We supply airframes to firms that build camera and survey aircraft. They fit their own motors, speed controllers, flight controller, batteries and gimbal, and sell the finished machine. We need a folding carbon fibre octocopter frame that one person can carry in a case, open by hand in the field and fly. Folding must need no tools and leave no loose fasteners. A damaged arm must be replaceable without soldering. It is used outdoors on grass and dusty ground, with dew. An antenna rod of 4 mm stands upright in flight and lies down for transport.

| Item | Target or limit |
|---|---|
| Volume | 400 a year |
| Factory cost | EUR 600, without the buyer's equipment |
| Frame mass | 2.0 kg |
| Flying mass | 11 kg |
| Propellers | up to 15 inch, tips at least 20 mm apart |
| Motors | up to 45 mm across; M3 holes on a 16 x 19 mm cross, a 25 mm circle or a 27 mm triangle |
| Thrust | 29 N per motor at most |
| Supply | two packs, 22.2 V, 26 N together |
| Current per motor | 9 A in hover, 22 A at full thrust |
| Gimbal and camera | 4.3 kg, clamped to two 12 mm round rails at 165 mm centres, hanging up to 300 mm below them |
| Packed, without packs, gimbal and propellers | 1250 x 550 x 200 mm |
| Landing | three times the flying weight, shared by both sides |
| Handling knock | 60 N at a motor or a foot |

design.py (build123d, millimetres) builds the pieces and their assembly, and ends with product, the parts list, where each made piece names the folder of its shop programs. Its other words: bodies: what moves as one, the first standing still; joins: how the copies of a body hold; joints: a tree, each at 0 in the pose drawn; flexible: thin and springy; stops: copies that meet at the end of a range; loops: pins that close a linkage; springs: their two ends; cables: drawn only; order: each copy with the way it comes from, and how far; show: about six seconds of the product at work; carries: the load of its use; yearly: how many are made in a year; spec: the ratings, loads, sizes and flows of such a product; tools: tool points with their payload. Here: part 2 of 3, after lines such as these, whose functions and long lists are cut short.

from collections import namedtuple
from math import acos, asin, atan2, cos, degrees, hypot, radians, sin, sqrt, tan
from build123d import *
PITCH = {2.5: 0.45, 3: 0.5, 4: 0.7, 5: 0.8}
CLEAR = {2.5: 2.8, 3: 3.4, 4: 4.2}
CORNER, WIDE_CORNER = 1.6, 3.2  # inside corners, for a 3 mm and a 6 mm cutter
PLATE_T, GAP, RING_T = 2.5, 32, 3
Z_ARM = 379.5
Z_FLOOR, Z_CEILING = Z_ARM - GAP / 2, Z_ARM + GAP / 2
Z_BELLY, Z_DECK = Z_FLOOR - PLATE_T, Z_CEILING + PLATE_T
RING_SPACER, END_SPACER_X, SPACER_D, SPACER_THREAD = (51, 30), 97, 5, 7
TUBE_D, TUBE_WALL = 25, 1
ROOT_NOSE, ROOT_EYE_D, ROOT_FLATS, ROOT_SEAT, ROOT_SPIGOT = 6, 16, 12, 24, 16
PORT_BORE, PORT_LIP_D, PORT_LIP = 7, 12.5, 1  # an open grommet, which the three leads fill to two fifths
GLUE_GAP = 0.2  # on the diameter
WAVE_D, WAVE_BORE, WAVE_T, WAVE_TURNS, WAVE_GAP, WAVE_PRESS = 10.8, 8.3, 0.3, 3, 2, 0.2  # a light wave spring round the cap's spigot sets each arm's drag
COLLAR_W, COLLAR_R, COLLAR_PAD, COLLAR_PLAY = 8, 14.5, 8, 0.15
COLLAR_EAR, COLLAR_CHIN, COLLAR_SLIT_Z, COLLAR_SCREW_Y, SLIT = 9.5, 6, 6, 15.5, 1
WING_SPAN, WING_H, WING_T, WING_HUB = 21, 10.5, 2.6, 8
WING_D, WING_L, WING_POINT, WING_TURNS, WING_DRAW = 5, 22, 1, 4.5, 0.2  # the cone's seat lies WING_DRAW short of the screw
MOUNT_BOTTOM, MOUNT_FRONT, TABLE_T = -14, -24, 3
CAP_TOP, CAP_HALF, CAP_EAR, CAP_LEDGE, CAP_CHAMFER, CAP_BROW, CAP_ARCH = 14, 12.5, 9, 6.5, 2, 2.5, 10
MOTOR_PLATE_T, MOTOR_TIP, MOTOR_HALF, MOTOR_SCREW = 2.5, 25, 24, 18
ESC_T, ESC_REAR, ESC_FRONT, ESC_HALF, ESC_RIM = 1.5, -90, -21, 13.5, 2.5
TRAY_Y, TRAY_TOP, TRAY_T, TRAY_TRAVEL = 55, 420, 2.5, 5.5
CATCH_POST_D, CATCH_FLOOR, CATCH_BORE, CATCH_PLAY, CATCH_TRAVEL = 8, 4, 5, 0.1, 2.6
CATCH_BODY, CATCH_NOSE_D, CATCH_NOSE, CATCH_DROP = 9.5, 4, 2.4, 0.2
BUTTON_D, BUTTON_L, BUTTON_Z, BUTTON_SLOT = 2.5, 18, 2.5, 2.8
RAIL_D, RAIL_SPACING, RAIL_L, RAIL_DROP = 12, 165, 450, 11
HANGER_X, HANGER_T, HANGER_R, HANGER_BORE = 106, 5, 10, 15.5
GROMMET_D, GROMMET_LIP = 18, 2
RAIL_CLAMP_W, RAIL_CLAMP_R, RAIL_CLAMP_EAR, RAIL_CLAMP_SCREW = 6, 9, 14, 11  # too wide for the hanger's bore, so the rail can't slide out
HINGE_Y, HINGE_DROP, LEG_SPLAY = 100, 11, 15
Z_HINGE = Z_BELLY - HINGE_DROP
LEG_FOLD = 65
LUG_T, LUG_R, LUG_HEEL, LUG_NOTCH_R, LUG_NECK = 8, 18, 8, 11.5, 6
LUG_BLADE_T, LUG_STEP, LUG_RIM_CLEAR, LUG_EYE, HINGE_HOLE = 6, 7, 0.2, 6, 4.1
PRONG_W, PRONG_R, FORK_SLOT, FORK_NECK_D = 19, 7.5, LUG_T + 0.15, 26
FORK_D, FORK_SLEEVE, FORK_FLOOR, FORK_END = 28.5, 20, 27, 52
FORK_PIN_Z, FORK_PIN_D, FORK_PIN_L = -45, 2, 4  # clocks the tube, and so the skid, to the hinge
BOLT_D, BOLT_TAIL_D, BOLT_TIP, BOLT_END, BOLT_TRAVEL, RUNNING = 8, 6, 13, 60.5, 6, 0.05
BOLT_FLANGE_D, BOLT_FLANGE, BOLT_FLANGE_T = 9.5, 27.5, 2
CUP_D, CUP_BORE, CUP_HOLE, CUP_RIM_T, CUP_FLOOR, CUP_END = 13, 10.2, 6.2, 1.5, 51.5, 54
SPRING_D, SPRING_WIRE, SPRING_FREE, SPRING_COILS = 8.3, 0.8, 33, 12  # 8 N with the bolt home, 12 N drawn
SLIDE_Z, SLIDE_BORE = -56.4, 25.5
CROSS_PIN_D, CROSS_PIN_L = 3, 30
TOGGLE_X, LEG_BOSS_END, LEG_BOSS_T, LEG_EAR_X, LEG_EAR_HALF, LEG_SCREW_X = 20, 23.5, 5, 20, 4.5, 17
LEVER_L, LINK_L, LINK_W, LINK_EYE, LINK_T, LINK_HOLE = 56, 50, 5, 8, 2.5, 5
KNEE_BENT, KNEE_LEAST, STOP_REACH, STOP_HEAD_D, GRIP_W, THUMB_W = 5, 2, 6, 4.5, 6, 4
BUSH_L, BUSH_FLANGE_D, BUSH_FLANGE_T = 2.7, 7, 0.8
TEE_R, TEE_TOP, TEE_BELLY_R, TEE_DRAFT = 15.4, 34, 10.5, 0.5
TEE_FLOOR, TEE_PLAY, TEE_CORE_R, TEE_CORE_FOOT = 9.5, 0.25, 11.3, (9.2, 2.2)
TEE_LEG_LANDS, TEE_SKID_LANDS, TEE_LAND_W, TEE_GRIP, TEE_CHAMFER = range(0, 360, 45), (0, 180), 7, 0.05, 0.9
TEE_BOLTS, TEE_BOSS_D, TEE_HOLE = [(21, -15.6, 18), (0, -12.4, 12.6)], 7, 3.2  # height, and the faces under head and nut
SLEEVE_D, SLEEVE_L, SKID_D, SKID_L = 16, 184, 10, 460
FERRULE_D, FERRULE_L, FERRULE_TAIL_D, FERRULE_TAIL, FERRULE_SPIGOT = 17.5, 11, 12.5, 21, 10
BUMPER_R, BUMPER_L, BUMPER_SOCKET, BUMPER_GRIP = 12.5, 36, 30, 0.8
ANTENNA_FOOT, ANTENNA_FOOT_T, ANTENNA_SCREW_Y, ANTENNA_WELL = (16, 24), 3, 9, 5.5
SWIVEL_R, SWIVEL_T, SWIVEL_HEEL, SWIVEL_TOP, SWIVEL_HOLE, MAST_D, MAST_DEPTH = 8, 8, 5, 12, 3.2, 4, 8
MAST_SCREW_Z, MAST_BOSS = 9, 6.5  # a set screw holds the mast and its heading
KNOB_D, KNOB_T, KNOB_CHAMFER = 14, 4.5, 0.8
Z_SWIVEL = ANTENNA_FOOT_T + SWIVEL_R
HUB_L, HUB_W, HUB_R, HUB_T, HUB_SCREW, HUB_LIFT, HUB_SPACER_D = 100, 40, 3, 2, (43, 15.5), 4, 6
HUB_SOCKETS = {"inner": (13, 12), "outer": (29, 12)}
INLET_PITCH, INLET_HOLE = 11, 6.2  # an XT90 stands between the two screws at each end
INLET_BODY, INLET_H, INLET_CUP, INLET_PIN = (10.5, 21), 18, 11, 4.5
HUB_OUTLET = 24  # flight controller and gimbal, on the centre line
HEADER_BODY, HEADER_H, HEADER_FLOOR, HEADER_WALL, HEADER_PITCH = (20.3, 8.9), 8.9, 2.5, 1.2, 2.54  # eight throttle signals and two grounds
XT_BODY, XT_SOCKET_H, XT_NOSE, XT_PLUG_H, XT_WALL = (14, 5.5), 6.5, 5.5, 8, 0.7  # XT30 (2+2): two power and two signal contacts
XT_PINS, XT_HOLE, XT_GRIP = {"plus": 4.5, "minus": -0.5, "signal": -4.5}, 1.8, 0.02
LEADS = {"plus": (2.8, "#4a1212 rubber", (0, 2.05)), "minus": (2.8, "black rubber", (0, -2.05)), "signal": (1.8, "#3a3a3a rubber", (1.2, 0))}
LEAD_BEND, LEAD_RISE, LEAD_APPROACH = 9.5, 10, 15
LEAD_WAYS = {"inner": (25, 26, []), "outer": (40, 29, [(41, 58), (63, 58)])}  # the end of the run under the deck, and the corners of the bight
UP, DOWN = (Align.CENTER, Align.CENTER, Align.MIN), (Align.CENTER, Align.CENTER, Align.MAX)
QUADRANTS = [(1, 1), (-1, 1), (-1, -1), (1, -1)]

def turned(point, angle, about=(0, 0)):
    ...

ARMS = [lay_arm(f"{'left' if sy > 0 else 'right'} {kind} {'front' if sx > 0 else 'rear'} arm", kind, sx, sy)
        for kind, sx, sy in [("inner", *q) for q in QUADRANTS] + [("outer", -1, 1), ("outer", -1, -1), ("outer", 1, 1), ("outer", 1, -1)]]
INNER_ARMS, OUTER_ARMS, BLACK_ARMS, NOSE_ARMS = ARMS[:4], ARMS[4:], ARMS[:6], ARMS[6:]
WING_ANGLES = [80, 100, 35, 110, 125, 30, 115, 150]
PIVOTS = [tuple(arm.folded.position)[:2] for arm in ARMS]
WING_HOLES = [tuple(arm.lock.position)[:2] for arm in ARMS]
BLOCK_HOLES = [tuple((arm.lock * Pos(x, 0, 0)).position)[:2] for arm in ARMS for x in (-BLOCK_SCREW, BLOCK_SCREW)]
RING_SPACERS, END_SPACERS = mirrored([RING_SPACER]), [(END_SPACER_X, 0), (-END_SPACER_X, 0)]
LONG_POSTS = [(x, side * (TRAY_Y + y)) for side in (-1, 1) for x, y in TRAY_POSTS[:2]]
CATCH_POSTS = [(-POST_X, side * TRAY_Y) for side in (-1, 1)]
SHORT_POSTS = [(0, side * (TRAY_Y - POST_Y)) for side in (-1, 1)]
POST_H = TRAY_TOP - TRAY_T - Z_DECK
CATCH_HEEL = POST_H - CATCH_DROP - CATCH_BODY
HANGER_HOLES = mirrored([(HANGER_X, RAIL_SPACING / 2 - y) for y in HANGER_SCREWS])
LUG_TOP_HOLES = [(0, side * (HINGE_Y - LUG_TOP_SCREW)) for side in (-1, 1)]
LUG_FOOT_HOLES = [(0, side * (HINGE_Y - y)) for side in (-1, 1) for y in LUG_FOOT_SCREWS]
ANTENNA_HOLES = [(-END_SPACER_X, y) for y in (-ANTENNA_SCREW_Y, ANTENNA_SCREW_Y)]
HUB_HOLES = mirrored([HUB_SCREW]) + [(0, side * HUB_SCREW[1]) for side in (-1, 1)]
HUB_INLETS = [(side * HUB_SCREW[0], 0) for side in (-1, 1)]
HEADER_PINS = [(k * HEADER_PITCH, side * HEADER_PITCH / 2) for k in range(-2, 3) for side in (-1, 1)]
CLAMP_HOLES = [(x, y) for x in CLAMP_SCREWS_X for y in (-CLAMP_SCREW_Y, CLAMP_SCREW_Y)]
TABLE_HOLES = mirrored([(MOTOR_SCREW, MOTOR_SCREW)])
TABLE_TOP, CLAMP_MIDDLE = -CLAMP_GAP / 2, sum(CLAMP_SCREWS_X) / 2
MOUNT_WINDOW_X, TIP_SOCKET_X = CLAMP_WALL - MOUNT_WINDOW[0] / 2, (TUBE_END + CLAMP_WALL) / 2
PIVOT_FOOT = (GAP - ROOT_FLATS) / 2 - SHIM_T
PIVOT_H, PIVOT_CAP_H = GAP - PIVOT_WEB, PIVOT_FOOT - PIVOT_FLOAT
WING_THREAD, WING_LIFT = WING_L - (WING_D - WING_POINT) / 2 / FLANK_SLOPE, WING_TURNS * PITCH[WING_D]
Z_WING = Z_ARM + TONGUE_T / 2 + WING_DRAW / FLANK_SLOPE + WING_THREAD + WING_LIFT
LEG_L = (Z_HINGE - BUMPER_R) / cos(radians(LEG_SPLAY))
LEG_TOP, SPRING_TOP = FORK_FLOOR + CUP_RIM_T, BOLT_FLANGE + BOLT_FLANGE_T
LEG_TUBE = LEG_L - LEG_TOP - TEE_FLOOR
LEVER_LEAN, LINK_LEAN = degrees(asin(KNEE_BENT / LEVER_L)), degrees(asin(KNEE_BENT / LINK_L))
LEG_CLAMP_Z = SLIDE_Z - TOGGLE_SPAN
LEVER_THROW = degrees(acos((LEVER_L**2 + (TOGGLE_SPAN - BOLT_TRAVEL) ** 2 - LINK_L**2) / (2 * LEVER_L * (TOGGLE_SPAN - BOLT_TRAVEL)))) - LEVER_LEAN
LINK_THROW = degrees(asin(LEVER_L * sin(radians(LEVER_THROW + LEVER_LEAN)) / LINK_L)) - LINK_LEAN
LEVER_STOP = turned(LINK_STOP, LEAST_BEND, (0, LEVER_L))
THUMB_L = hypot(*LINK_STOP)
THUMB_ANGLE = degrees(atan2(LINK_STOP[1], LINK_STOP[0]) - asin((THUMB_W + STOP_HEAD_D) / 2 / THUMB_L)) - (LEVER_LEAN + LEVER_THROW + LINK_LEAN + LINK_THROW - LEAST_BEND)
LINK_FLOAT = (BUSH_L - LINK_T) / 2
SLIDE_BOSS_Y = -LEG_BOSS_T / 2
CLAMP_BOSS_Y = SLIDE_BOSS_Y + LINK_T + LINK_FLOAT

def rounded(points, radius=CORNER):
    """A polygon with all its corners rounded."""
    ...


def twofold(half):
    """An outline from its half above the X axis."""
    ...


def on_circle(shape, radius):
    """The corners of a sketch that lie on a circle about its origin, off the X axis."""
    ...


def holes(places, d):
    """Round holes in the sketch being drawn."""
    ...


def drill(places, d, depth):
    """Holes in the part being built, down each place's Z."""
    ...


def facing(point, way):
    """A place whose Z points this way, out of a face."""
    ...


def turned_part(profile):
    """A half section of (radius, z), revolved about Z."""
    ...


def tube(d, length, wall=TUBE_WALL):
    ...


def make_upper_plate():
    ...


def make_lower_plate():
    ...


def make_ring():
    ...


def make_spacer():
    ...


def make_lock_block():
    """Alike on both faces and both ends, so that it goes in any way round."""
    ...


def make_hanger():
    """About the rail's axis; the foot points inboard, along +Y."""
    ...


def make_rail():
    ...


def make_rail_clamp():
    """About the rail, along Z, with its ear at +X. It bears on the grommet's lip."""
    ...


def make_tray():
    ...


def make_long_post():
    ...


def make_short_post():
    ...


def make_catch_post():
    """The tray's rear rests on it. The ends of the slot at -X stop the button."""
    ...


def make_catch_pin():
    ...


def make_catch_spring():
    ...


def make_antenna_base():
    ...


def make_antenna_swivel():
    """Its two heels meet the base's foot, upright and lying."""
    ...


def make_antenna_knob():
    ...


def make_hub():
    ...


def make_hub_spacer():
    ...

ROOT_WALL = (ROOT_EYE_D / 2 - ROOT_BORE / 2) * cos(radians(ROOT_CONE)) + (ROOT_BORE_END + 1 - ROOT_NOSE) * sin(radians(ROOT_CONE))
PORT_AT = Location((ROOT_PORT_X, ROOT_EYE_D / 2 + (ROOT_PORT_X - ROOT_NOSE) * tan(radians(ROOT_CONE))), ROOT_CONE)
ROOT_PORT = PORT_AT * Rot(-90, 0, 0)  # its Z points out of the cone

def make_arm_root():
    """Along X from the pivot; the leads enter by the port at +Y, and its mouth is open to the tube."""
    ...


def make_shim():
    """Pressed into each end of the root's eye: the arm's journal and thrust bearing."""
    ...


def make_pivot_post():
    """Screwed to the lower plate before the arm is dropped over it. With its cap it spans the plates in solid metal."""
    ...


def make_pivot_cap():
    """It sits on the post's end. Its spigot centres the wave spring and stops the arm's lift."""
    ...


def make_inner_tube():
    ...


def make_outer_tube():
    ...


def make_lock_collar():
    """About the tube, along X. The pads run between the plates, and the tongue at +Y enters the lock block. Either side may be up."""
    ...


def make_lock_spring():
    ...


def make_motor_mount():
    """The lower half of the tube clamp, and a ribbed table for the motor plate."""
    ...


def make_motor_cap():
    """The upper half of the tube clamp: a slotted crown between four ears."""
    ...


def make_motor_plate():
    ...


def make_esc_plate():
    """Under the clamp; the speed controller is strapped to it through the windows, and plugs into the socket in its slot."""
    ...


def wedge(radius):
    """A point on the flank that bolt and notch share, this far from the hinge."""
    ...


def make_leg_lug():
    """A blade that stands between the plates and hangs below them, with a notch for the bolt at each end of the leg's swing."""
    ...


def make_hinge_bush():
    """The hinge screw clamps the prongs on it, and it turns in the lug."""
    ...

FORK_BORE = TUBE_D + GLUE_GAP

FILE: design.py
def make_leg_fork():
    with BuildPart() as part:
        add(turned_part([(BOLT_D / 2, -LUG_R), (FORK_NECK_D / 2, -LUG_R), (FORK_NECK_D / 2, -FORK_SLEEVE), (FORK_D / 2, -FORK_SLEEVE - (FORK_D - FORK_NECK_D) / 2), (FORK_D / 2, -FORK_END),
                         (FORK_BORE / 2 + 0.5, -FORK_END), (FORK_BORE / 2, 0.5 - FORK_END), (FORK_BORE / 2, -FORK_FLOOR), (BOLT_D / 2, -FORK_FLOOR)]))
        with BuildSketch(Plane.YZ):
            Circle(PRONG_R)
            Rectangle(2 * PRONG_R, LUG_R, align=(Align.CENTER, Align.MAX))
            holes([(0, 0)], HINGE_HOLE)
        extrude(amount=PRONG_W / 2, both=True)
        with Locations((0, 0, -LUG_R)):
            Box(FORK_SLOT, FORK_D, FORK_D, align=UP, mode=Mode.SUBTRACT)
        drill([facing((-FORK_D / 2, 0, FORK_PIN_Z), (-1, 0, 0))], FORK_PIN_D, FORK_PIN_L)
    return part.part


LEG_SLOT_Z = SLIDE_Z - BOLT_TRAVEL / 2 + LEG_TOP + LEG_TUBE
LEG_SLOT = (BOLT_TRAVEL + CROSS_PIN_D + 1.5, CROSS_PIN_D + 0.5)
LEG_PIN_Z, LEG_SCREW_Z = FORK_PIN_Z + LEG_TOP + LEG_TUBE, TEE_BOLTS[0][0] - TEE_FLOOR


def make_leg_tube():
    with BuildPart() as part:
        add(tube(TUBE_D, LEG_TUBE))
        with BuildSketch(Plane.YZ):
            with Locations((0, LEG_SLOT_Z)):
                SlotOverall(*LEG_SLOT, rotation=90)  # for the bolt's cross pin
        extrude(amount=TUBE_D, both=True, mode=Mode.SUBTRACT)
        drill([facing((-TUBE_D / 2, 0, LEG_PIN_Z), (-1, 0, 0))], FORK_PIN_D, FORK_PIN_L)
        drill([facing((0, TUBE_D / 2, LEG_SCREW_Z), (0, 1, 0))], TEE_HOLE, TUBE_D)
    return part.part


BOLT_R = (BOLT_D - RUNNING) / 2
BOLT_NOSE = [(BOLT_R - 0.5, -BOLT_TIP), (BOLT_R, -BOLT_TIP - 0.5), (BOLT_R, -BOLT_FLANGE), (BOLT_FLANGE_D / 2, -BOLT_FLANGE)]
BOLT_TAIL = [(BOLT_TAIL_D / 2 - 0.5, -BOLT_END), (BOLT_TAIL_D / 2, 0.5 - BOLT_END), (BOLT_TAIL_D / 2, -SPRING_TOP), (BOLT_FLANGE_D / 2, -SPRING_TOP)]


def bolt_flats():
    """The two cuts that leave the wedge, seen along the hinge."""
    flank = [wedge(BOLT_TIP - BOLT_D), wedge(LUG_R + WIDE_CORNER)]
    with BuildSketch() as cuts:
        for side in (-1, 1):
            add(rounded([(side * y, z) for y, z in flank + [(2 * BOLT_D, z) for _, z in flank[::-1]]], WIDE_CORNER))
    return cuts.sketch


def make_leg_bolt():
    with BuildPart() as part:
        add(turned_part([(0, -BOLT_TIP), *BOLT_NOSE, *BOLT_TAIL[::-1], (0, -BOLT_END)]))
        with BuildSketch(Plane.YZ):
            add(bolt_flats())
        extrude(amount=BOLT_D, both=True, mode=Mode.SUBTRACT)
        drill([facing((BOLT_TAIL_D / 2, 0, SLIDE_Z), (1, 0, 0))], CROSS_PIN_D, BOLT_TAIL_D)
    return part.part


CUP_OUTSIDE = [(CUP_D / 2 - 0.5, -CUP_END), (CUP_D / 2, 0.5 - CUP_END), (CUP_D / 2, -LEG_TOP), (TUBE_D / 2, -LEG_TOP), (TUBE_D / 2, -FORK_FLOOR)]


def make_spring_cup():
    """Its rim is shut in between the fork and the tube's end. It seats the spring and guides the bolt's tail."""
    return turned_part([(CUP_HOLE / 2, -CUP_END), *CUP_OUTSIDE, (CUP_BORE / 2, -FORK_FLOOR), (CUP_BORE / 2, -CUP_FLOOR), (CUP_HOLE / 2, -CUP_FLOOR)])


def make_bolt_spring():
    return tube(SPRING_D, CUP_FLOOR - SPRING_TOP, SPRING_WIRE)


def leg_ring(bore, boss_y):
    """A ring with a boss for the toggle at -X, whose outboard face lies at boss_y, and an ear at +X."""
    with BuildSketch() as outline:
        Circle(COLLAR_R)
        Rectangle(LEG_EAR_X, 2 * LEG_EAR_HALF, align=(Align.MIN, Align.CENTER))
        with Locations((0, boss_y)):
            Rectangle(LEG_BOSS_END, LEG_BOSS_T, align=(Align.MAX, Align.MIN))
        fillet(on_circle(outline, COLLAR_R), CORNER)
        Circle(bore / 2, mode=Mode.SUBTRACT)
    return outline.sketch


def make_slide_collar():
    """The screw through its ear shuts the cross pin in."""
    with BuildPart() as part:
        extrude(leg_ring(SLIDE_BORE, SLIDE_BOSS_Y), amount=COLLAR_W / 2, both=True)
        drill([facing((-TOGGLE_X, SLIDE_BOSS_Y, 0), (0, -1, 0))], 2.5, LEG_BOSS_T)
        drill([facing((LEG_EAR_X, 0, 0), (1, 0, 0))], CROSS_PIN_D, LEG_EAR_X + CROSS_PIN_L / 2)
        drill([facing((LEG_SCREW_X, -LEG_EAR_HALF, 0), (0, -1, 0))], 2.5, 2 * LEG_EAR_HALF)
    return part.part


def make_leg_clamp():
    with BuildPart() as part:
        extrude(leg_ring(TUBE_D, CLAMP_BOSS_Y), amount=COLLAR_W / 2, both=True)
        with Locations((COLLAR_R + 1, 0, 0)):
            Box(10, SLIT, COLLAR_W, mode=Mode.SUBTRACT)
        drill([facing((-TOGGLE_X, CLAMP_BOSS_Y, 0), (0, -1, 0))], 2.5, LEG_BOSS_T)
        drill([facing((LEG_SCREW_X, -LEG_EAR_HALF, 0), (0, -1, 0))], 2.5, 2 * LEG_EAR_HALF)
        drill([facing((LEG_SCREW_X, -LEG_EAR_HALF, 0), (0, -1, 0))], CLEAR[2.5], LEG_EAR_HALF)
    return part.part


def toggle_bar(length):
    """A slim shank along Y, with an eye at each end."""
    with BuildSketch() as bar:
        Rectangle(LINK_W, length, align=(Align.CENTER, Align.MIN))
        with Locations((0, 0), (0, length)):
            Circle(LINK_EYE / 2)
    return bar.sketch


def make_toggle_lever():
    """Along Y from its pivot; beyond the knee it carries the stop screw and the finger grip."""
    grip = (LEVER_STOP[0], LEVER_STOP[1] - LEVER_L)
    with BuildPart() as part:
        with BuildSketch():
            add(toggle_bar(LEVER_L))
            with Locations(Location((grip[0] / 2, LEVER_L + grip[1] / 2), degrees(atan2(grip[1], grip[0])))):
                SlotCenterToCenter(hypot(*grip), GRIP_W)
            holes([(0, 0)], LINK_HOLE)
            holes([(0, LEVER_L), LEVER_STOP], 2.5)
        extrude(amount=LINK_T)
    return part.part


def make_toggle_link():
    """Along Y from the knee; the lever's stop screw plays between its shank and its thumb."""
    with BuildPart() as part:
        with BuildSketch():
            add(toggle_bar(LINK_L))
            with Locations(Location(turned((THUMB_L / 2, 0), THUMB_ANGLE), THUMB_ANGLE)):
                SlotCenterToCenter(THUMB_L, THUMB_W)
            holes([(0, 0), (0, LINK_L)], LINK_HOLE)
        extrude(amount=LINK_T)
    return part.part


BUSH_OUTSIDE = [(LINK_HOLE / 2 - 0.325, 0), (LINK_HOLE / 2 - 0.025, 0.3), (LINK_HOLE / 2 - 0.025, BUSH_L), (BUSH_FLANGE_D / 2, BUSH_L), (BUSH_FLANGE_D / 2, BUSH_L + BUSH_FLANGE_T)]


def make_toggle_bush():
    return turned_part([(CLEAR[2.5] / 2, 0), *BUSH_OUTSIDE, (CLEAR[2.5] / 2, BUSH_L + BUSH_FLANGE_T)])


def tee_lands(d, angles, start, mouth):
    """Straight ribs along Z that grip a tube."""
    with BuildPart() as lands:
        with BuildSketch(Plane.XY.offset(start)):
            with Locations(*[Location(turned((d / 2, 0), angle), angle) for angle in angles]):
                Rectangle(3, TEE_LAND_W)
            Circle((d - TEE_GRIP) / 2, mode=Mode.SUBTRACT)
        extrude(amount=mouth - start)
    return lands.part


def tee_lead_in(d, mouth, end):
    """A countersink along Z that chamfers the lands and the mouth, with a drafted shank to the core's end."""
    start, rim = mouth - 2 * TEE_CHAMFER, d / 2 + 1.5 * TEE_CHAMFER
    return turned_part([(0, start), (d / 2 - TEE_CHAMFER, start), (rim, mouth + TEE_CHAMFER / 2), (rim + (end - mouth) * tan(radians(TEE_DRAFT)), end), (0, end)])


def tee_leg_core(top=TEE_TOP):
    """The leg's socket, and the room under it that keeps the walls even."""
    bore, slope = (TUBE_D + TEE_PLAY) / 2, tan(radians(TEE_DRAFT))
    with BuildPart() as core:
        with Locations((0, 0, TEE_CORE_FOOT[1])):
            Cone(TEE_CORE_R - 0.2, TEE_CORE_R, TEE_FLOOR - TEE_CORE_FOOT[1], align=UP)
        with BuildSketch(Plane.YZ):
            Polygon((-TEE_CORE_FOOT[0], TEE_CORE_FOOT[1]), TEE_CORE_FOOT, (TEE_CORE_R + 0.5, TEE_FLOOR), (-TEE_CORE_R - 0.5, TEE_FLOOR), align=None)
        extrude(amount=TEE_R, both=True, mode=Mode.INTERSECT)
        with Locations((0, 0, TEE_FLOOR)):
            Cone(bore, bore + slope * (top - TEE_FLOOR), top - TEE_FLOOR, align=UP)
        add(tee_lands(TUBE_D, TEE_LEG_LANDS, TEE_FLOOR, TEE_TOP), mode=Mode.SUBTRACT)
        add(tee_lead_in(TUBE_D, TEE_TOP, top))
    return core.part


def tee_skid_core(reach=TEE_R + 1):
    """The skid's bore, drafted from its middle to both ends."""
    with BuildPart() as half:
        Cone(SLEEVE_D / 2, SLEEVE_D / 2 + reach * tan(radians(TEE_DRAFT)), reach, align=UP)
        add(tee_lands(SLEEVE_D, TEE_SKID_LANDS, 0, TEE_R), mode=Mode.SUBTRACT)
        add(tee_lead_in(SLEEVE_D, TEE_R, reach))
    with BuildPart() as core:
        add(Rot(0, 90, 0) * half.part)
        mirror(about=Plane.YZ)
    return core.part


def tee_outside():
    with BuildPart() as part:
        with Locations((0, 0, TEE_TOP)):
            Cylinder(TEE_R, TEE_TOP + TEE_R, align=DOWN)
        with BuildSketch(Plane.YZ):
            with BuildLine():
                flank = turned((TEE_BELLY_R, 0), -20)
                shoulder = (flank[0] + (TEE_TOP - flank[1]) * tan(radians(20)), TEE_TOP)
                Polyline(flank, shoulder, (-shoulder[0], TEE_TOP), (-flank[0], flank[1]))
                ThreePointArc((-flank[0], flank[1]), (0, -TEE_BELLY_R), flank)
            make_face()
        extrude(amount=TEE_R + 1, both=True, mode=Mode.INTERSECT)
        with Locations(*[facing((0, face, z), (0, face, 0)) for z, *faces in TEE_BOLTS for face in faces]):
            Cone(TEE_BOSS_D / 2 + 0.3, TEE_BOSS_D / 2, 8, align=DOWN)
    return part.part


def make_tee():
    """About the skid's axis, X, with the leg's socket along Z. Each tube is pressed between its socket's lands, and a bolt pins it."""
    with BuildPart() as part:
        add(tee_outside())
        add(tee_leg_core(TEE_TOP + 1), mode=Mode.SUBTRACT)
        add(tee_skid_core(), mode=Mode.SUBTRACT)
        for z, head, nut in TEE_BOLTS:
            drill([facing((0, nut, z), (0, 1, 0))], TEE_HOLE, nut - head)
    return part.part


def cross_drilled(d, length):
    """A tube with the T-joint's bolt hole through its middle."""
    with BuildPart() as part:
        add(tube(d, length))
        drill([facing((0, d / 2, length / 2), (0, 1, 0))], TEE_HOLE, d)
    return part.part


def make_skid_sleeve():
    return cross_drilled(SLEEVE_D, SLEEVE_L)


def make_skid():
    return cross_drilled(SKID_D, SKID_L)


FERRULE_BORE = SKID_D + GLUE_GAP
FERRULE_SPIGOT_R = SLEEVE_D / 2 - TUBE_WALL - GLUE_GAP / 2
FERRULE_OUTSIDE = [(FERRULE_TAIL_D / 2 - 0.3, FERRULE_L + FERRULE_TAIL), (FERRULE_TAIL_D / 2, FERRULE_L + FERRULE_TAIL - 0.3), (FERRULE_TAIL_D / 2, FERRULE_L), (FERRULE_D / 2 - 1, FERRULE_L), (FERRULE_D / 2, FERRULE_L - 1),
                   (FERRULE_D / 2, 0), (FERRULE_SPIGOT_R, 0), (FERRULE_SPIGOT_R, 0.5 - FERRULE_SPIGOT), (FERRULE_SPIGOT_R - 0.5, -FERRULE_SPIGOT)]


def make_skid_ferrule():
    return turned_part([(FERRULE_BORE / 2, FERRULE_L + FERRULE_TAIL), *FERRULE_OUTSIDE, (FERRULE_BORE / 2, -FERRULE_SPIGOT)])


def bumper_outside():
    """A barrel with two grooves."""
    half = [(7, 0), (9.5, 3), (10.8, 8), (8.5, 8.8), (8.5, 10.7), (BUMPER_R - 0.6, 11.5), (BUMPER_R, 15)]
    with BuildPart() as part:
        with BuildSketch(Plane.XZ) as outline:
            Polygon((0, 0), *half, *[(r, BUMPER_L - z) for r, z in half[::-1]], (0, BUMPER_L), align=None)
            fillet([v for v in outline.vertices() if v.X > 1], 0.8)
        revolve(axis=Axis.Z)
    return part.part


def make_bumper():
    with BuildPart() as part:
        add(bumper_outside())
        drill([Rot(180, 0, 0)], SKID_D - BUMPER_GRIP, BUMPER_SOCKET)
    return part.part


# ---------------------------------------------------------------- bought parts
def socket_screw(d, length, head, key):
    """A head of (radius, z) over a plain shank, with its hexagon socket."""
    top = max(z for _, z in head)
    with BuildPart() as part:
        add(turned_part([(0, -length), (d / 2 - 0.3, -length), (d / 2, 0.3 - length), *head, (0, top)]))
        with BuildSketch(Plane.XY.offset(top)):
            RegularPolygon(key / 2, 6, major_radius=False)
        extrude(amount=-0.4 * d, mode=Mode.SUBTRACT)
    return part.part


def cap_screw(d, length):
    """ISO 4762"""
    r, key = {2.5: (2.25, 2), 3: (2.75, 2.5), 4: (3.5, 3)}[d]
    return socket_screw(d, length, [(d / 2, 0), (r, 0), (r, 0.9 * d), (r - 0.08 * d, d)], key)


def button_screw(d, length):
    """ISO 7380"""
    r, h, key = {2.5: (2.35, 1.4, 1.5), 3: (2.85, 1.65, 2), 4: (3.8, 2.2, 2.5)}[d]
    return socket_screw(d, length, [(d / 2, 0), (r, 0), (r, 0.15 * h), (0.8 * r, 0.6 * h), (0.45 * r, h)], key)


def sunk_screw(d, length):
    """ISO 10642"""
    return socket_screw(d, length, [(d / 2, -0.62 * d), (1.12 * d, 0)], d - 1)


def set_screw(d, length):
    """ISO 4026"""
    return socket_screw(d, length, [(d / 2, 0)], d / 2)


def lock_nut(d):
    """ISO 10511"""
    flats, hexagon, height = {2.5: (5, 2, 2.75), 3: (5.5, 2.4, 4), 4: (7, 3.2, 5)}[d]
    with BuildPart() as part:
        with BuildSketch():
            RegularPolygon(flats / 2, 6, major_radius=False)
        extrude(amount=hexagon)
        Cylinder(flats / 2 - 0.2, height, align=UP)
        drill([(0, 0, height)], d, height)
    return part.part


def spring_pin(d, length):
    """ISO 8752, as it sits in its hole"""
    with BuildPart() as part:
        add(turned_part([(0.3 * d, 0), (0.42 * d, 0), (d / 2, 0.2 * d), (d / 2, length - 0.2 * d), (0.42 * d, length), (0.3 * d, length)]))
        with Locations((d / 2, 0, 0)):
            Box(d, 0.3, length, align=UP, mode=Mode.SUBTRACT)
    return part.part


def wave_spring():
    """Turns of three waves each, spot-welded crest on crest, drawn a little into the faces that they press on."""
    rise = (WAVE_GAP + WAVE_PRESS) / WAVE_TURNS
    swing = (rise - WAVE_T) / 2
    rims = [Edge.make_spline([(*turned((d / 2, 0), a), swing + swing * cos(radians(3 * a))) for a in range(0, 360, 15)], periodic=True) for d in (WAVE_BORE, WAVE_D)]
    with BuildPart() as part:
        for k in range(WAVE_TURNS):
            with Locations(Location((0, 0, k * rise - WAVE_PRESS / 2), (0, 0, 60 * k))):
                add(Solid.extrude(Face.make_surface_from_curves(*rims), (0, 0, WAVE_T)))
        with Locations(*[(*turned(((WAVE_D + WAVE_BORE) / 4, 0), 60 * (k - 1) + a), k * rise - WAVE_PRESS / 2) for k in range(1, WAVE_TURNS) for a in (0, 120, 240)]):
            Cylinder(WAVE_T, WAVE_T)
    return part.part


def grommet():
    bore, groove, lip, half = RAIL_D / 2 - 0.25, HANGER_BORE / 2 + 0.1, GROMMET_D / 2, HANGER_T / 2
    side = [(groove, half), (lip, half), (lip, half + GROMMET_LIP - 0.8), (lip - 0.8, half + GROMMET_LIP), (bore, half + GROMMET_LIP)]
    return turned_part([(r, -z) for r, z in side[::-1]] + side)


def wing_screw():
    """Swallow-tailed M5 thumb screw with a 60 degree cone point."""
    with BuildPart() as part:
        add(turned_part([(0, -WING_L), (WING_POINT / 2, -WING_L), (WING_D / 2, -WING_THREAD), (WING_D / 2, 0), (WING_HUB / 2, 0), (WING_HUB / 2, 2), (2.2, WING_H - 4), (0, WING_H - 4)]))
        with BuildSketch(Plane.XZ):
            add(rounded([(3.5, 0.5), (WING_SPAN / 2 + 1, WING_H - 2.5), (WING_SPAN / 2 - 2.5, WING_H), (0, WING_H - 2.5), (2.5 - WING_SPAN / 2, WING_H), (-WING_SPAN / 2 - 1, WING_H - 2.5), (-3.5, 0.5)], 1.8))
        extrude(amount=WING_T / 2, both=True)
    return part.part


def lead_grommet(root):
    """As it sits in the root's curved wall, with a lip on each side."""
    with BuildPart() as part:
        with BuildSketch():
            with Locations(PORT_AT * Pos(0, -ROOT_WALL / 2)):
                Rectangle(PORT_LIP_D + 1, ROOT_WALL + 2 * PORT_LIP)
        revolve(axis=Axis.X)
        with Locations(ROOT_PORT):
            Cylinder(PORT_LIP_D / 2, PORT_LIP_D + 4, mode=Mode.INTERSECT)
            Cylinder(PORT_BORE / 2, PORT_LIP_D + 4, mode=Mode.SUBTRACT)
        add(root, mode=Mode.SUBTRACT)
    return part.part


def xt_nose(wall=XT_WALL):
    """Keyed by its cut corners, two of them deeper."""
    x, y = (size / 2 - wall for size in XT_BODY)
    return rounded(twofold([(x, y - 1.2), (x - 1.2, y), (0.6 - x, y), (-x, y - 0.6)]), 0)


def lead_socket():
    with BuildPart() as part:
        with BuildSketch():
            RectangleRounded(*XT_BODY, CORNER)
        extrude(amount=XT_SOCKET_H)
        with BuildSketch(Plane.XY.offset(XT_SOCKET_H)):
            add(xt_nose())
            holes([(XT_PINS[pole], 0) for pole in ("plus", "minus")], 2)
            holes([(XT_PINS["signal"], y) for y in (-1, 1)], 0.8)
        extrude(amount=XT_NOSE)
    return part.part


def pack_inlet():
    """Its pins stand inside a shroud, and its tails go through the hub."""
    with BuildPart() as part:
        with BuildSketch():
            RectangleRounded(*INLET_BODY, CORNER)
        extrude(amount=INLET_H)
        with BuildSketch(Plane.XY.offset(INLET_H)):
            RectangleRounded(INLET_BODY[0] - 2.4, INLET_BODY[1] - 2.4, CORNER)
        extrude(amount=-INLET_CUP, mode=Mode.SUBTRACT)
        with Locations((0, -INLET_PITCH / 2, 0), (0, INLET_PITCH / 2, 0)):
            Cylinder(INLET_HOLE / 2 - 0.1, HUB_T + 1, align=DOWN)
            Cylinder(INLET_PIN / 2, INLET_H - 2, align=UP)
    return part.part


def throttle_header():
    """Two rows of five pins in a box, keyed by the notch in one side."""
    with BuildPart() as part:
        Box(*HEADER_BODY, HEADER_H, align=UP)
        with Locations((0, 0, HEADER_FLOOR)):
            Box(HEADER_BODY[0] - 2 * HEADER_WALL, HEADER_BODY[1] - 2 * HEADER_WALL, HEADER_H, align=UP, mode=Mode.SUBTRACT)
        with Locations((0, -HEADER_BODY[1] / 2, HEADER_FLOOR)):
            Box(4.5, 3, HEADER_H, align=UP, mode=Mode.SUBTRACT)
        with Locations(*[(x, y, -HUB_T - 1) for x, y in HEADER_PINS]):
            Box(0.64, 0.64, HUB_T + HEADER_H, align=UP)
    return part.part


def lead_plug():
    with BuildPart() as part:
        with BuildSketch():
            RectangleRounded(*XT_BODY, CORNER)
        extrude(amount=XT_PLUG_H)
        extrude(xt_nose(XT_WALL + XT_GRIP), amount=XT_NOSE, mode=Mode.SUBTRACT)
    return part.part


# ---------------------------------------------------------------- places
FLIP, ALONG_X, AGAINST_X, ALONG_Y, AGAINST_Y = Rot(180, 0, 0), Rot(0, 90, 0), Rot(0, -90, 0), Rot(-90, 0, 0), Rot(90, 0, 0)
LUGS = [Rot(0, 0, a) * Pos(0, -HINGE_Y, Z_HINGE) for a in (0, 180)]
LEGS = [lug * Rot(-LEG_SPLAY, 0, 0) for lug in LUGS]
SKIDS = [leg * Pos(0, 0, -LEG_L) for leg in LEGS]
TOGGLE = Plane((-TOGGLE_X, SLIDE_BOSS_Y, LEG_CLAMP_Z), x_dir=(-1, 0, 0), z_dir=(0, 1, 0)).location
LEVERS = [leg * TOGGLE * Rot(0, 0, -LEVER_LEAN) for leg in LEGS]
KNEES = [lever * Pos(0, LEVER_L, 0) for lever in LEVERS]
LINKS = [knee * Pos(0, 0, -LINK_FLOAT - LINK_T) * Rot(0, 0, LEVER_LEAN + LINK_LEAN) for knee in KNEES]
LEVER_PINS = [leg * Pos(-TOGGLE_X, CLAMP_BOSS_Y, LEG_CLAMP_Z) * AGAINST_Y for leg in LEGS]
KNEE_PINS = [knee * FLIP for knee in KNEES]
SLIDE_PINS = [leg * Pos(-TOGGLE_X, SLIDE_BOSS_Y, SLIDE_Z) * AGAINST_Y for leg in LEGS]
OVER_BUSH = Pos(0, 0, BUSH_L + BUSH_FLANGE_T)
HANGERS = [Location((sx * HANGER_X, sy * RAIL_SPACING / 2, Z_BELLY - RAIL_DROP), (0, 0, 90 + 90 * sy)) for sx, sy in QUADRANTS]
RAIL_CLAMPS = [Pos(sx * (HANGER_T / 2 + GROMMET_LIP + RAIL_CLAMP_W / 2), 0, 0) * place * ALONG_X for (sx, _), place in zip(QUADRANTS, HANGERS)]  # ears down, screws outboard
ANTENNA = Pos(-END_SPACER_X, 0, Z_DECK)
SWIVEL = ANTENNA * Pos(0, 0, Z_SWIVEL)
Z_HUB = Z_FLOOR + HUB_LIFT
SOCKETS = [Location((arm.signs[0] * HUB_SOCKETS[arm.kind][0], arm.signs[1] * HUB_SOCKETS[arm.kind][1], Z_HUB + HUB_T), (0, 0, 90 - 90 * arm.signs[0])) for arm in ARMS]
OUTLETS = [Location((side * HUB_OUTLET, 0, Z_HUB + HUB_T), (0, 0, 90 - 90 * side)) for side in (1, -1)]
TIP_SOCKET = Pos(TIP_SOCKET_X, 0, MOUNT_BOTTOM - ESC_T + XT_SOCKET_H) * FLIP * Rot(0, 0, 90)
CATCHES = [Pos(x, y, Z_DECK) for x, y in CATCH_POSTS]


def above(places, z):
    return [Pos(x, y, z) for x, y in places]


def below(places, z):
    return [Pos(x, y, z) * FLIP for x, y in places]


if __name__ == "__main__":
    spacer, lock_block, hanger, rail, tray, long_post, short_post = make_spacer(), make_lock_block(), make_hanger(), make_rail(), make_tray(), make_long_post(), make_short_post()
    arm_root, shim, inner_tube, outer_tube, lock_collar = make_arm_root(), make_shim(), make_inner_tube(), make_outer_tube(), make_lock_collar()
    motor_mount, motor_cap, motor_plate, esc_plate, hub_spacer = make_motor_mount(), make_motor_cap(), make_motor_plate(), make_esc_plate(), make_hub_spacer()
    leg_lug, leg_fork, leg_tube, leg_bolt, bolt_spring = make_leg_lug(), make_leg_fork(), make_leg_tube(), make_leg_bolt(), make_bolt_spring()
    hinge_bush, spring_cup = make_hinge_bush(), make_spring_cup()
    slide_collar, leg_clamp, toggle_lever, toggle_link, toggle_bush = make_slide_collar(), make_leg_clamp(), make_toggle_lever(), make_toggle_link(), make_toggle_bush()
    tee, skid_sleeve, skid, skid_ferrule, bumper = make_tee(), make_skid_sleeve(), make_skid(), make_skid_ferrule(), make_bumper()
    pivot_post, pivot_cap, lock_spring = make_pivot_post(), make_pivot_cap(), make_lock_spring()
    catch_post, catch_pin, catch_spring = make_catch_post(), make_catch_pin(), make_catch_spring()
    button = {size: button_screw(*size) for size in [(2.5, 5), (2.5, 6), (2.5, 8), (3, 10), (3, 16), (4, 8), (4, 25)]}
    cap = {size: cap_screw(*size) for size in [(2.5, 4), (2.5, 10), (2.5, 12), (2.5, 16), (3, 30), (3, 40), (4, 16)]}
    sunk = {size: sunk_screw(*size) for size in [(2.5, 6), (2.5, 10), (3, 8)]}
    nut = {d: lock_nut(d) for d in (2.5, 3, 4)}
    cross_pin, fork_pin, catch_button = spring_pin(CROSS_PIN_D, CROSS_PIN_L), spring_pin(FORK_PIN_D, FORK_PIN_L), spring_pin(BUTTON_D, BUTTON_L)
    wave_washer, rail_grommet, port_grommet, wing, socket, plug = wave_spring(), grommet(), lead_grommet(arm_root), wing_screw(), lead_socket(), lead_plug()
    rail_clamp, inlet = make_rail_clamp(), pack_inlet()

    assembly = Compound(children=[
        Pos(0, 0, Z_BELLY) * make_lower_plate(),  # Lower plate-1
        Pos(0, 0, Z_CEILING) * make_upper_plate(),  # Upper plate-1
        Pos(0, 0, Z_DECK) * make_ring(),  # Reinforcing ring-1
        *[place * spacer for place in above(RING_SPACERS + END_SPACERS, Z_FLOOR)],  # Plate spacer
        *[arm.lock * lock_block for arm in ARMS],  # Lock block
        *[place * button[2.5, 8] for place in below(BLOCK_HOLES + RING_SPACERS + END_SPACERS, Z_BELLY)],  # Belly screw
        *[place * button[2.5, 8] for place in above(BLOCK_HOLES + END_SPACERS, Z_DECK)],  # Deck screw

        *[place * sunk[2.5, 10] for place in above(RING_SPACERS, Z_DECK + RING_T)],  # Ring screw
        *[place * lock_spring for place in above(WING_HOLES, Z_CEILING)],  # Lock spring
        *[Pos(x, y, Z_WING) * Rot(0, 0, a) * wing for (x, y), a in zip(WING_HOLES, WING_ANGLES)],  # Wing screw
        *[place * pivot_post for place in above(PIVOTS, Z_FLOOR)],  # Pivot post
        *[place * button[4, 8] for place in below(PIVOTS, Z_BELLY)],  # Pivot foot screw
        *[place * wave_washer for place in above(PIVOTS, Z_CEILING - PIVOT_FOOT)],  # Wave washer
        *[place * pivot_cap for place in above(PIVOTS, Z_CEILING - PIVOT_CAP_H)],  # Pivot cap
        *[place * cap[4, 16] for place in above(PIVOTS, Z_DECK + RING_T)],  # Pivot screw
        *[place * shim for place in above(PIVOTS, Z_ARM - ROOT_FLATS / 2) + below(PIVOTS, Z_ARM + ROOT_FLATS / 2)],  # Spacing shim
        *[arm.root * arm_root for arm in ARMS],  # Arm root
        *[arm.root * port_grommet for arm in ARMS],  # Lead grommet
        *[arm.folded * Pos(ROOT_SEAT, 0, 0) * ALONG_X * inner_tube for arm in INNER_ARMS],  # Inner arm tube
        *[arm.folded * Pos(ROOT_SEAT, 0, 0) * ALONG_X * outer_tube for arm in OUTER_ARMS],  # Outer arm tube
        *[arm.collar * lock_collar for arm in ARMS],  # Lock collar
        *[arm.collar * Pos(0, COLLAR_SCREW_Y, COLLAR_EAR) * cap[2.5, 10] for arm in ARMS],  # Collar screw
        *[arm.mount * motor_mount for arm in BLACK_ARMS],  # Motor mount
        *[arm.mount * motor_mount for arm in NOSE_ARMS],  # Nose motor mount
        *[arm.mount * motor_cap for arm in BLACK_ARMS],  # Mount cap
        *[arm.mount * motor_cap for arm in NOSE_ARMS],  # Nose mount cap
        *[arm.mount * place * cap[2.5, 16] for arm in ARMS for place in above(CLAMP_HOLES, CAP_EAR)],  # Clamp screw
        *[arm.mount * Pos(0, 0, TABLE_TOP) * motor_plate for arm in ARMS],  # Motor plate
        *[arm.mount * place * sunk[2.5, 6] for arm in ARMS for place in above(TABLE_HOLES, TABLE_TOP + MOTOR_PLATE_T)],  # Motor plate screw
        *[arm.mount * Pos(0, 0, MOUNT_BOTTOM - ESC_T) * esc_plate for arm in ARMS],  # ESC plate
        *[arm.mount * place * button[2.5, 6] for arm in ARMS for place in below(CLAMP_HOLES, MOUNT_BOTTOM - ESC_T)],  # ESC plate screw
        *[arm.mount * TIP_SOCKET * socket for arm in ARMS],  # Tip socket
        Pos(0, 0, Z_HUB) * make_hub(),  # Power hub-1
        *[place * socket for place in SOCKETS + OUTLETS],  # Hub socket
        *[place * inlet for place in above(HUB_INLETS, Z_HUB + HUB_T)],  # Pack inlet
        Pos(0, 0, Z_HUB + HUB_T) * throttle_header(),  # Throttle header-1
        *[place * Pos(0, 0, XT_SOCKET_H) * plug for place in SOCKETS],  # Lead plug
        *[place * hub_spacer for place in above(HUB_HOLES, Z_FLOOR)],  # Hub spacer
        *[place * cap[2.5, 12] for place in above(HUB_HOLES, Z_HUB + HUB_T)],  # Hub screw
        *[place * nut[2.5] for place in below(HUB_HOLES, Z_BELLY)],  # Hub nut
        *[place * long_post for place in above(LONG_POSTS, Z_DECK)],  # Long tray post
        *[place * short_post for place in above(SHORT_POSTS, Z_DECK + RING_T)],  # Short tray post
        *[place * button[2.5, 8] for place in below(LONG_POSTS + CATCH_POSTS, Z_CEILING)],  # Long post screw
        *[place * cap[2.5, 10] for place in below(SHORT_POSTS, Z_CEILING)],  # Short post screw
        *[place * catch_post for place in CATCHES],  # Catch post
        *[place * Pos(0, 0, CATCH_FLOOR) * catch_spring for place in CATCHES],  # Catch spring
        *[place * Pos(0, 0, CATCH_HEEL) * catch_pin for place in CATCHES],  # Catch pin
        *[place * Pos(CATCH_NOSE_D / 2, 0, CATCH_HEEL + BUTTON_Z) * AGAINST_X * Rot(0, 0, 90) * catch_button for place in CATCHES],  # Catch button
        *[Pos(0, y, TRAY_TOP - TRAY_T) * tray for y in (-TRAY_Y, TRAY_Y)],  # Battery tray
        ANTENNA * make_antenna_base(),  # Antenna base-1
        *[place * button[2.5, 5] for place in below(ANTENNA_HOLES, Z_CEILING)],  # Antenna base screw
        SWIVEL * make_antenna_swivel(),  # Antenna swivel-1
        SWIVEL * Pos(0, MAST_BOSS, MAST_SCREW_Z) * ALONG_Y * set_screw(3, 4),  # Mast screw-1
        SWIVEL * Pos(ANTENNA_FOOT[0] / 2, 0, 0) * ALONG_X * button[3, 16],  # Antenna pivot screw-1
        SWIVEL * Pos(-SWIVEL_T / 2, 0, 0) * AGAINST_X * make_antenna_knob(),  # Antenna knob-1
        *[place * hanger for place in HANGERS],  # Rail hanger
        *[place * sunk[3, 8] for place in above(HANGER_HOLES, Z_FLOOR)],  # Hanger screw
        *[place * ALONG_X * rail_grommet for place in HANGERS],  # Rail grommet
        *[Pos(-RAIL_L / 2, y * RAIL_SPACING / 2, Z_BELLY - RAIL_DROP) * ALONG_X * rail for y in (-1, 1)],  # Gimbal rail
        *[place * rail_clamp for place in RAIL_CLAMPS],  # Rail clamp
        *[place * Pos(RAIL_CLAMP_SCREW, -LEG_EAR_HALF, 0) * AGAINST_Y * cap[2.5, 10] for place in RAIL_CLAMPS],  # Rail clamp screw
        *[place * leg_lug for place in LUGS],  # Leg lug
        *[place * button[3, 10] for place in below(LUG_FOOT_HOLES, Z_BELLY) + above(LUG_TOP_HOLES, Z_DECK)],  # Lug screw
        *[leg * leg_fork for leg in LEGS],  # Leg fork
        *[leg * Pos(-FORK_SLOT / 2, 0, 0) * ALONG_X * hinge_bush for leg in LEGS],  # Hinge bush
        *[leg * Pos(-PRONG_W / 2, 0, 0) * AGAINST_X * button[4, 25] for leg in LEGS],  # Hinge screw
        *[leg * Pos(PRONG_W / 2, 0, 0) * ALONG_X * nut[4] for leg in LEGS],  # Hinge nut
        *[foot * Pos(0, 0, TEE_FLOOR) * leg_tube for foot in SKIDS],  # Leg tube
        *[leg * Pos(-FORK_D / 2, 0, FORK_PIN_Z) * ALONG_X * fork_pin for leg in LEGS],  # Fork pin
        *[leg * leg_bolt for leg in LEGS],  # Leg bolt
        *[leg * spring_cup for leg in LEGS],  # Spring cup
        *[leg * Pos(0, 0, -CUP_FLOOR) * bolt_spring for leg in LEGS],  # Bolt spring
        *[leg * Pos(0, 0, SLIDE_Z) * slide_collar for leg in LEGS],  # Slide collar
        *[leg * Pos(-CROSS_PIN_L / 2, 0, SLIDE_Z) * ALONG_X * cross_pin for leg in LEGS],  # Cross pin
        *[leg * Pos(LEG_SCREW_X, -LEG_EAR_HALF, SLIDE_Z) * AGAINST_Y * cap[2.5, 10] for leg in LEGS],  # Keeper screw
        *[leg * Pos(0, 0, LEG_CLAMP_Z) * leg_clamp for leg in LEGS],  # Leg clamp
        *[leg * Pos(LEG_SCREW_X, -LEG_EAR_HALF, LEG_CLAMP_Z) * AGAINST_Y * cap[2.5, 10] for leg in LEGS],  # Leg clamp screw
        *[place * toggle_lever for place in LEVERS],  # Toggle lever
        *[place * toggle_link for place in LINKS],  # Toggle link
        *[pin * toggle_bush for pin in LEVER_PINS + KNEE_PINS + SLIDE_PINS],  # Toggle bush
        *[pin * OVER_BUSH * button[2.5, 8] for pin in LEVER_PINS + SLIDE_PINS],  # Toggle screw
        *[pin * OVER_BUSH * button[2.5, 6] for pin in KNEE_PINS],  # Knee screw
        *[place * Pos(*LEVER_STOP, 0) * FLIP * cap[2.5, 4] for place in LEVERS],  # Toggle stop
        *[foot * tee for foot in SKIDS],  # T-joint
        *[foot * Pos(0, head, z) * AGAINST_Y * cap[3, 40] for foot in SKIDS for z, head, _ in TEE_BOLTS[:1]],  # T-joint screw
        *[foot * Pos(0, head, z) * AGAINST_Y * cap[3, 30] for foot in SKIDS for z, head, _ in TEE_BOLTS[1:]],  # Skid screw
        *[foot * Pos(0, face, z) * ALONG_Y * nut[3] for foot in SKIDS for z, _, face in TEE_BOLTS],  # T-joint nut
        *[foot * Pos(-SLEEVE_L / 2, 0, 0) * ALONG_X * skid_sleeve for foot in SKIDS],  # Skid sleeve
        *[foot * Pos(-SKID_L / 2, 0, 0) * ALONG_X * skid for foot in SKIDS],  # Skid
        *[foot * end * Pos(0, 0, SLEEVE_L / 2) * skid_ferrule for foot in SKIDS for end in (ALONG_X, AGAINST_X)],  # Skid ferrule
        *[foot * end * Pos(0, 0, SKID_L / 2 - BUMPER_SOCKET) * bumper for foot in SKIDS for end in (ALONG_X, AGAINST_X)],  # Skid bumper
    ])


# ---------------------------------------------------------------- the product
def copies(piece, *numbers):
    return [f"{piece}-{n}" for n in numbers]


def all_of(piece, count, first=1):
    return copies(piece, *range(first, first + count))


def point(place, x=0, y=0, z=0):
    return [round(v, 3) for v in (place * Pos(x, y, z)).position]


def way(place, x=0, y=0, z=0):
    return [round(v, 6) for v in ((place * Pos(x, y, z)).position - place.position).normalized()]


def put(names, source=None, travel=0):
    return {"put": names if isinstance(names, list) else [names], **({"from": source, "travel": travel} if source else {})}


def lead(arm, socket_at, pole):
    """One lead of an arm: up from its plug, under the deck, through the root's grommet, along the tube, and down into the tip's socket."""
    d, colour, (aside, level) = LEADS[pole]
    (sx, sy), (run_x, run_y, bight) = arm.signs, LEAD_WAYS[arm.kind]
    pin, top = Pos(XT_PINS[pole], 0, 0), XT_SOCKET_H + XT_PLUG_H
    port = Pos(0, 0, level) * arm.root * ROOT_PORT * Pos(aside, 0, 0)
    places = [socket_at * pin * Pos(0, 0, top), socket_at * pin * Pos(0, 0, top + LEAD_RISE), Pos(sx * (run_x + XT_PINS[pole] / 2), sy * run_y, Z_HUB + HUB_T + top + LEAD_RISE),
              *(Pos(sx * (x + aside), sy * y, Z_ARM + level) for x, y in bight), port * Pos(0, 0, LEAD_APPROACH), port * Pos(0, 0, -PORT_AT.position.Y),
              arm.mount * TIP_SOCKET * pin * Pos(0, 0, -LEAD_RISE), arm.mount * TIP_SOCKET * pin]
    corners = [place.position for place in places]
    ways = [(b - a).normalized() for a, b in zip(corners, corners[1:])]
    points = [(corners[0], ways[0])]
    for corner, before, after in zip(corners[1:], ways, ways[1:]):
        reach = LEAD_BEND * tan(radians(before.get_angle(after) / 2))
        points += [(corner - before * reach, before), (corner + after * reach, after)]
    points.append((corners[-1], ways[-1]))
    on_arm = len(points) - 7
    return {"d": d, "finish": colour, "through": [["frame" if k < on_arm else arm.name, [round(v, 3) for v in at], [round(v, 6) for v in along]] for k, (at, along) in enumerate(points)]}


RISE, SINK, NOSE, TAIL = [0, 0, 1], [0, 0, -1], [1, 0, 0], [-1, 0, 0]
WEAVE, BLACK, ORANGE = "#3d3a3b plastic", "#1d1c1e anodised aluminium", "#f07814 anodised aluminium"
DARK, BRIGHT = "black zinc flake steel", "stainless steel"
SIDES = ["right", "left"]
bodies, joins, joints, stops, loops, springs, cables, arm_groups, leg_groups = {"frame": ["Lower plate-1"]}, [], [], [], [], [], [], [], []

# Each arm has its own loom, with a keyed plug on the hub and a socket in the ESC plate, so that it comes off with its arm:
# a 16 AWG pair for its speed controller (9 A in hover, 22 A at full thrust), and a throttle pair from the hub's ten-way header.
# As on such aircraft, nothing is fused: a blown fuse would drop it. The packs and controllers are the buyer's.
# An outer arm draws 21 mm of its loom out of the bight as it opens. The looms lie inside the bare frame
for n, arm in enumerate(ARMS, 1):
    sx, sy = arm.signs
    pipe = f"Inner arm tube-{n}" if arm.kind == "inner" else f"Outer arm tube-{n - 4}"
    mount, lid = (f"Motor mount-{n}", f"Mount cap-{n}") if n <= 6 else (f"Nose motor mount-{n - 6}", f"Nose mount cap-{n - 6}")
    root, collar, block, thumb = f"Arm root-{n}", f"Lock collar-{n}", f"Lock block-{n}", f"Wing screw-{n}"
    clamp_screws, plate_screws, esc_screws = (all_of(piece, 4, 4 * n - 3) for piece in ("Clamp screw", "Motor plate screw", "ESC plate screw"))
    shims = copies("Spacing shim", n, n + 8)
    bodies[arm.name] = [root, pipe, collar, f"Collar screw-{n}", mount, lid, f"Motor plate-{n}", f"ESC plate-{n}", f"Tip socket-{n}", f"Lead grommet-{n}", *shims, *clamp_screws, *plate_screws, *esc_screws]
    bodies[f"{arm.name} lock"] = [thumb]
    joins += [*([piece, root, "press"] for piece in (f"Lead grommet-{n}", *shims)), [root, pipe, "glue"], [collar, pipe, "clamp"], [mount, pipe, "clamp"], [lid, pipe, "clamp"],
              [f"Tip socket-{n}", f"ESC plate-{n}", "glue"], [f"Hub socket-{n}", "Power hub-1", "solder"], [f"Lead plug-{n}", f"Hub socket-{n}", "press"]]
    outer = next(other for other in OUTER_ARMS if other.signs == arm.signs)
    first = {outer.name: outer.swing} if arm.kind == "inner" else {}
    joints += [{"name": arm.name, "type": "hinge", "on": "frame", "moves": arm.name, "at": point(arm.folded), "axis": RISE, "range": sorted([0, arm.swing]), "after": first, "holds_by": [f"Wave washer-{n}", shims[1]]},
               # The wing screw's working turns; backed out 11 turns more, it comes off
               {"name": f"{arm.name} lock", "type": "screw", "on": "frame", "moves": f"{arm.name} lock", "at": point(arm.lock), "axis": RISE, "pitch": PITCH[WING_D], "range": [-360 * WING_TURNS, 0],
                "after": {**first, arm.name: arm.swing}}]
    stops += [{"joint": arm.name, "at": arm.swing, "between": [collar, block]},
              {"joint": arm.name, "at": 0, "between": [collar, f"Leg lug-{1 + (sy > 0)}"] if arm.kind == "inner" else [pipe, f"Lock block-{QUADRANTS.index(arm.signs) + 1}"]},
              {"joint": f"{arm.name} lock", "at": -360 * WING_TURNS, "between": [thumb, collar]}]
    springs.append({"copy": f"Lock spring-{n}", "from": ["frame", point(arm.lock, z=GAP / 2)], "to": [f"{arm.name} lock", point(arm.lock, z=Z_WING - Z_ARM)]})
    arm_groups.append({"group": arm.name, "steps": [
        put(root), put(shims[0], SINK, 10), put(shims[1], RISE, 10), put(f"Lead grommet-{n}", way(arm.root * ROOT_PORT, z=1), 12), put(pipe, way(arm.folded, x=1), 25),
        put(collar, way(arm.folded, x=1), 430), put(f"Collar screw-{n}", way(arm.collar, z=1), 15), put(mount, SINK, 20), put(lid, RISE, 20), put(clamp_screws, RISE, 20),
        put(f"Motor plate-{n}", RISE, 20), put(plate_screws, RISE, 10), put(f"ESC plate-{n}", SINK, 10), put(esc_screws, SINK, 10), put(f"Tip socket-{n}", SINK, 15)]})
    cables += [lead(arm, SOCKETS[n - 1], pole) for pole in LEADS]

for n, (side, leg) in enumerate(zip(SIDES, LEGS), 1):
    name, across, back, up, down, inboard, outboard = f"{side} leg", way(leg, x=1), way(leg, x=-1), way(leg, z=1), way(leg, z=-1), way(leg, y=1), way(leg, y=-1)
    fork, pipe, foot, sleeve, runner, lever, link = (f"{piece}-{n}" for piece in ("Leg fork", "Leg tube", "T-joint", "Skid sleeve", "Skid", "Toggle lever", "Toggle link"))
    ferrules, bumpers, tee_nuts = (all_of(piece, 2, 2 * n - 1) for piece in ("Skid ferrule", "Skid bumper", "T-joint nut"))
    tee_screws = [f"T-joint screw-{n}", f"Skid screw-{n}"]
    bodies[name] = [fork, pipe, foot, sleeve, runner, *ferrules, *bumpers, *tee_screws, *tee_nuts, f"Hinge screw-{n}", f"Hinge nut-{n}", f"Hinge bush-{n}", f"Spring cup-{n}", f"Fork pin-{n}",
                    f"Leg clamp-{n}", f"Leg clamp screw-{n}", f"Toggle bush-{n}", f"Toggle screw-{n}", f"Bolt spring-{n}"]
    bodies[f"{side} lever"] = [lever, f"Toggle bush-{n + 2}", f"Knee screw-{n}", f"Toggle stop-{n}"]
    bodies[f"{side} link"] = [link]
    bodies[f"{side} bolt"] = [f"Leg bolt-{n}", f"Slide collar-{n}", f"Cross pin-{n}", f"Keeper screw-{n}", f"Toggle bush-{n + 4}", f"Toggle screw-{n + 2}"]
    joins += [[fork, pipe, "glue"], [f"Fork pin-{n}", fork, "press"], [f"Leg clamp-{n}", pipe, "clamp"], *([f"Cross pin-{n}", f"{piece}-{n}", "press"] for piece in ("Leg bolt", "Slide collar")),
              *([ferrule, other, "glue"] for ferrule in ferrules for other in (sleeve, runner)), *([end, runner, "press"] for end in bumpers), *([other, foot, "press"] for other in (pipe, sleeve))]
    joints += [{"name": name, "type": "hinge", "on": "frame", "moves": name, "at": point(leg), "axis": back, "range": [0, LEG_FOLD], "after": {f"{side} lever": LEVER_THROW}, "lifted": True, "holds_by": [f"Leg bolt-{n}", f"Leg lug-{n}"]},
               {"name": f"{side} lever", "type": "hinge", "on": name, "moves": f"{side} lever", "at": point(LEVER_PINS[n - 1]), "axis": outboard, "range": [0, LEVER_THROW]},
               # Bolt and link follow the lever through the knee.
               {"name": f"{side} bolt", "type": "slide", "on": name, "moves": f"{side} bolt", "at": point(leg, z=SLIDE_Z), "axis": up, "range": [-BOLT_TRAVEL, 0]},
               {"name": f"{side} link", "type": "hinge", "on": f"{side} bolt", "moves": f"{side} link", "at": point(SLIDE_PINS[n - 1]), "axis": inboard, "range": [0, LINK_THROW]}]
    loops.append({"between": [f"{side} lever", f"{side} link"], "at": point(KNEES[n - 1]), "axis": inboard})
    stops += [{"joint": name, "at": 0, "between": [fork, f"Leg lug-{n}"]}, {"joint": name, "at": LEG_FOLD, "between": [fork, f"Leg lug-{n}"]},
              {"joint": f"{side} lever", "at": 0, "between": [f"Leg bolt-{n}", f"Leg lug-{n}"]}, {"joint": f"{side} lever", "at": LEVER_THROW, "between": [f"Toggle stop-{n}", link]}]
    springs.append({"copy": f"Bolt spring-{n}", "from": [f"{side} bolt", point(leg, z=-SPRING_TOP)], "to": [name, point(leg, z=-CUP_FLOOR)]})
    leg_groups.append({"group": name, "steps": [
        put(fork), put(f"Leg bolt-{n}", down, 50), put(f"Bolt spring-{n}", down, 40), put(f"Spring cup-{n}", down, 42),
        put(pipe, down, 45), put(f"Fork pin-{n}", back, 8), put(f"Slide collar-{n}", down, 300), put(f"Cross pin-{n}", across, 40), put(f"Keeper screw-{n}", outboard, 15),
        put(f"Leg clamp-{n}", down, 190), put(f"Leg clamp screw-{n}", outboard, 15),
        put(lever, outboard, 25), put(f"Toggle stop-{n}", outboard, 10), put(link, outboard, 25), put(copies("Toggle bush", n, n + 2, n + 4), outboard, 10),
        put([*copies("Toggle screw", n, n + 2), f"Knee screw-{n}"], outboard, 12),
        put(foot, down, 30), put(sleeve, across, 115), put(runner, across, 330), put(tee_screws, outboard, 45), put(tee_nuts, inboard, 12),
        put(ferrules[0], across, 155), put(ferrules[1], back, 155), put(bumpers[0], across, 35), put(bumpers[1], back, 35)]})
    catch, catch_parts = f"{side} catch", [f"Catch pin-{n}", f"Catch button-{n}"]
    bodies[f"{side} tray"], bodies[catch] = [f"Battery tray-{n}"], catch_parts
    joins.append([*catch_parts[::-1], "press"])
    # The posts' heads hold the tray down and the catch holds it under them; it lifts off only at the end of its slide.
    joints += [{"name": catch, "type": "slide", "on": "frame", "moves": catch, "at": point(CATCHES[n - 1], z=POST_H), "axis": RISE, "range": [-CATCH_TRAVEL, 0]},
               {"name": f"{side} tray", "type": "slide", "on": "frame", "moves": f"{side} tray", "at": [0, (2 * n - 3) * TRAY_Y, TRAY_TOP], "axis": NOSE, "range": [0, TRAY_TRAVEL], "lifts_off": True,
                "after": {catch: -CATCH_TRAVEL}, "holds_by": [f"Catch pin-{n}", f"Battery tray-{n}"]}]
    stops += [{"joint": catch, "at": end, "between": [f"Catch button-{n}", f"Catch post-{n}"]} for end in (-CATCH_TRAVEL, 0)]
    springs.append({"copy": f"Catch spring-{n}", "from": ["frame", point(CATCHES[n - 1], z=CATCH_FLOOR)], "to": [catch, point(CATCHES[n - 1], z=CATCH_HEEL)]})
    joins += [[other, f"Rail grommet-{k}", "press"] for k in ((3, 4) if n == 1 else (1, 2)) for other in (f"Gimbal rail-{n}", f"Rail hanger-{k}")]
    joins += [[f"Rail clamp-{k}", f"Gimbal rail-{n}", "clamp"] for k in ((3, 4) if n == 1 else (1, 2))]

bodies["antenna"], bodies["antenna knob"] = ["Antenna swivel-1", "Mast screw-1"], ["Antenna knob-1"]
joints += [{"name": "antenna knob", "type": "screw", "on": "frame", "moves": "antenna knob", "at": point(SWIVEL), "axis": TAIL, "pitch": PITCH[3], "range": [0, 360 * KNOB_T / PITCH[3]], "comes_out": True},
           {"name": "antenna", "type": "hinge", "on": "frame", "moves": "antenna", "at": point(SWIVEL), "axis": NOSE, "range": [0, 90], "after": {"antenna knob": 180}, "holds_by": ["Antenna knob-1", "Antenna swivel-1"]}]
stops += [{"joint": "antenna", "at": angle, "between": ["Antenna swivel-1", "Antenna base-1"]} for angle in (0, 90)]

joins += [[piece, "Power hub-1", "solder"] for piece in (*copies("Hub socket", 9, 10), *all_of("Pack inlet", 2), "Throttle header-1")]
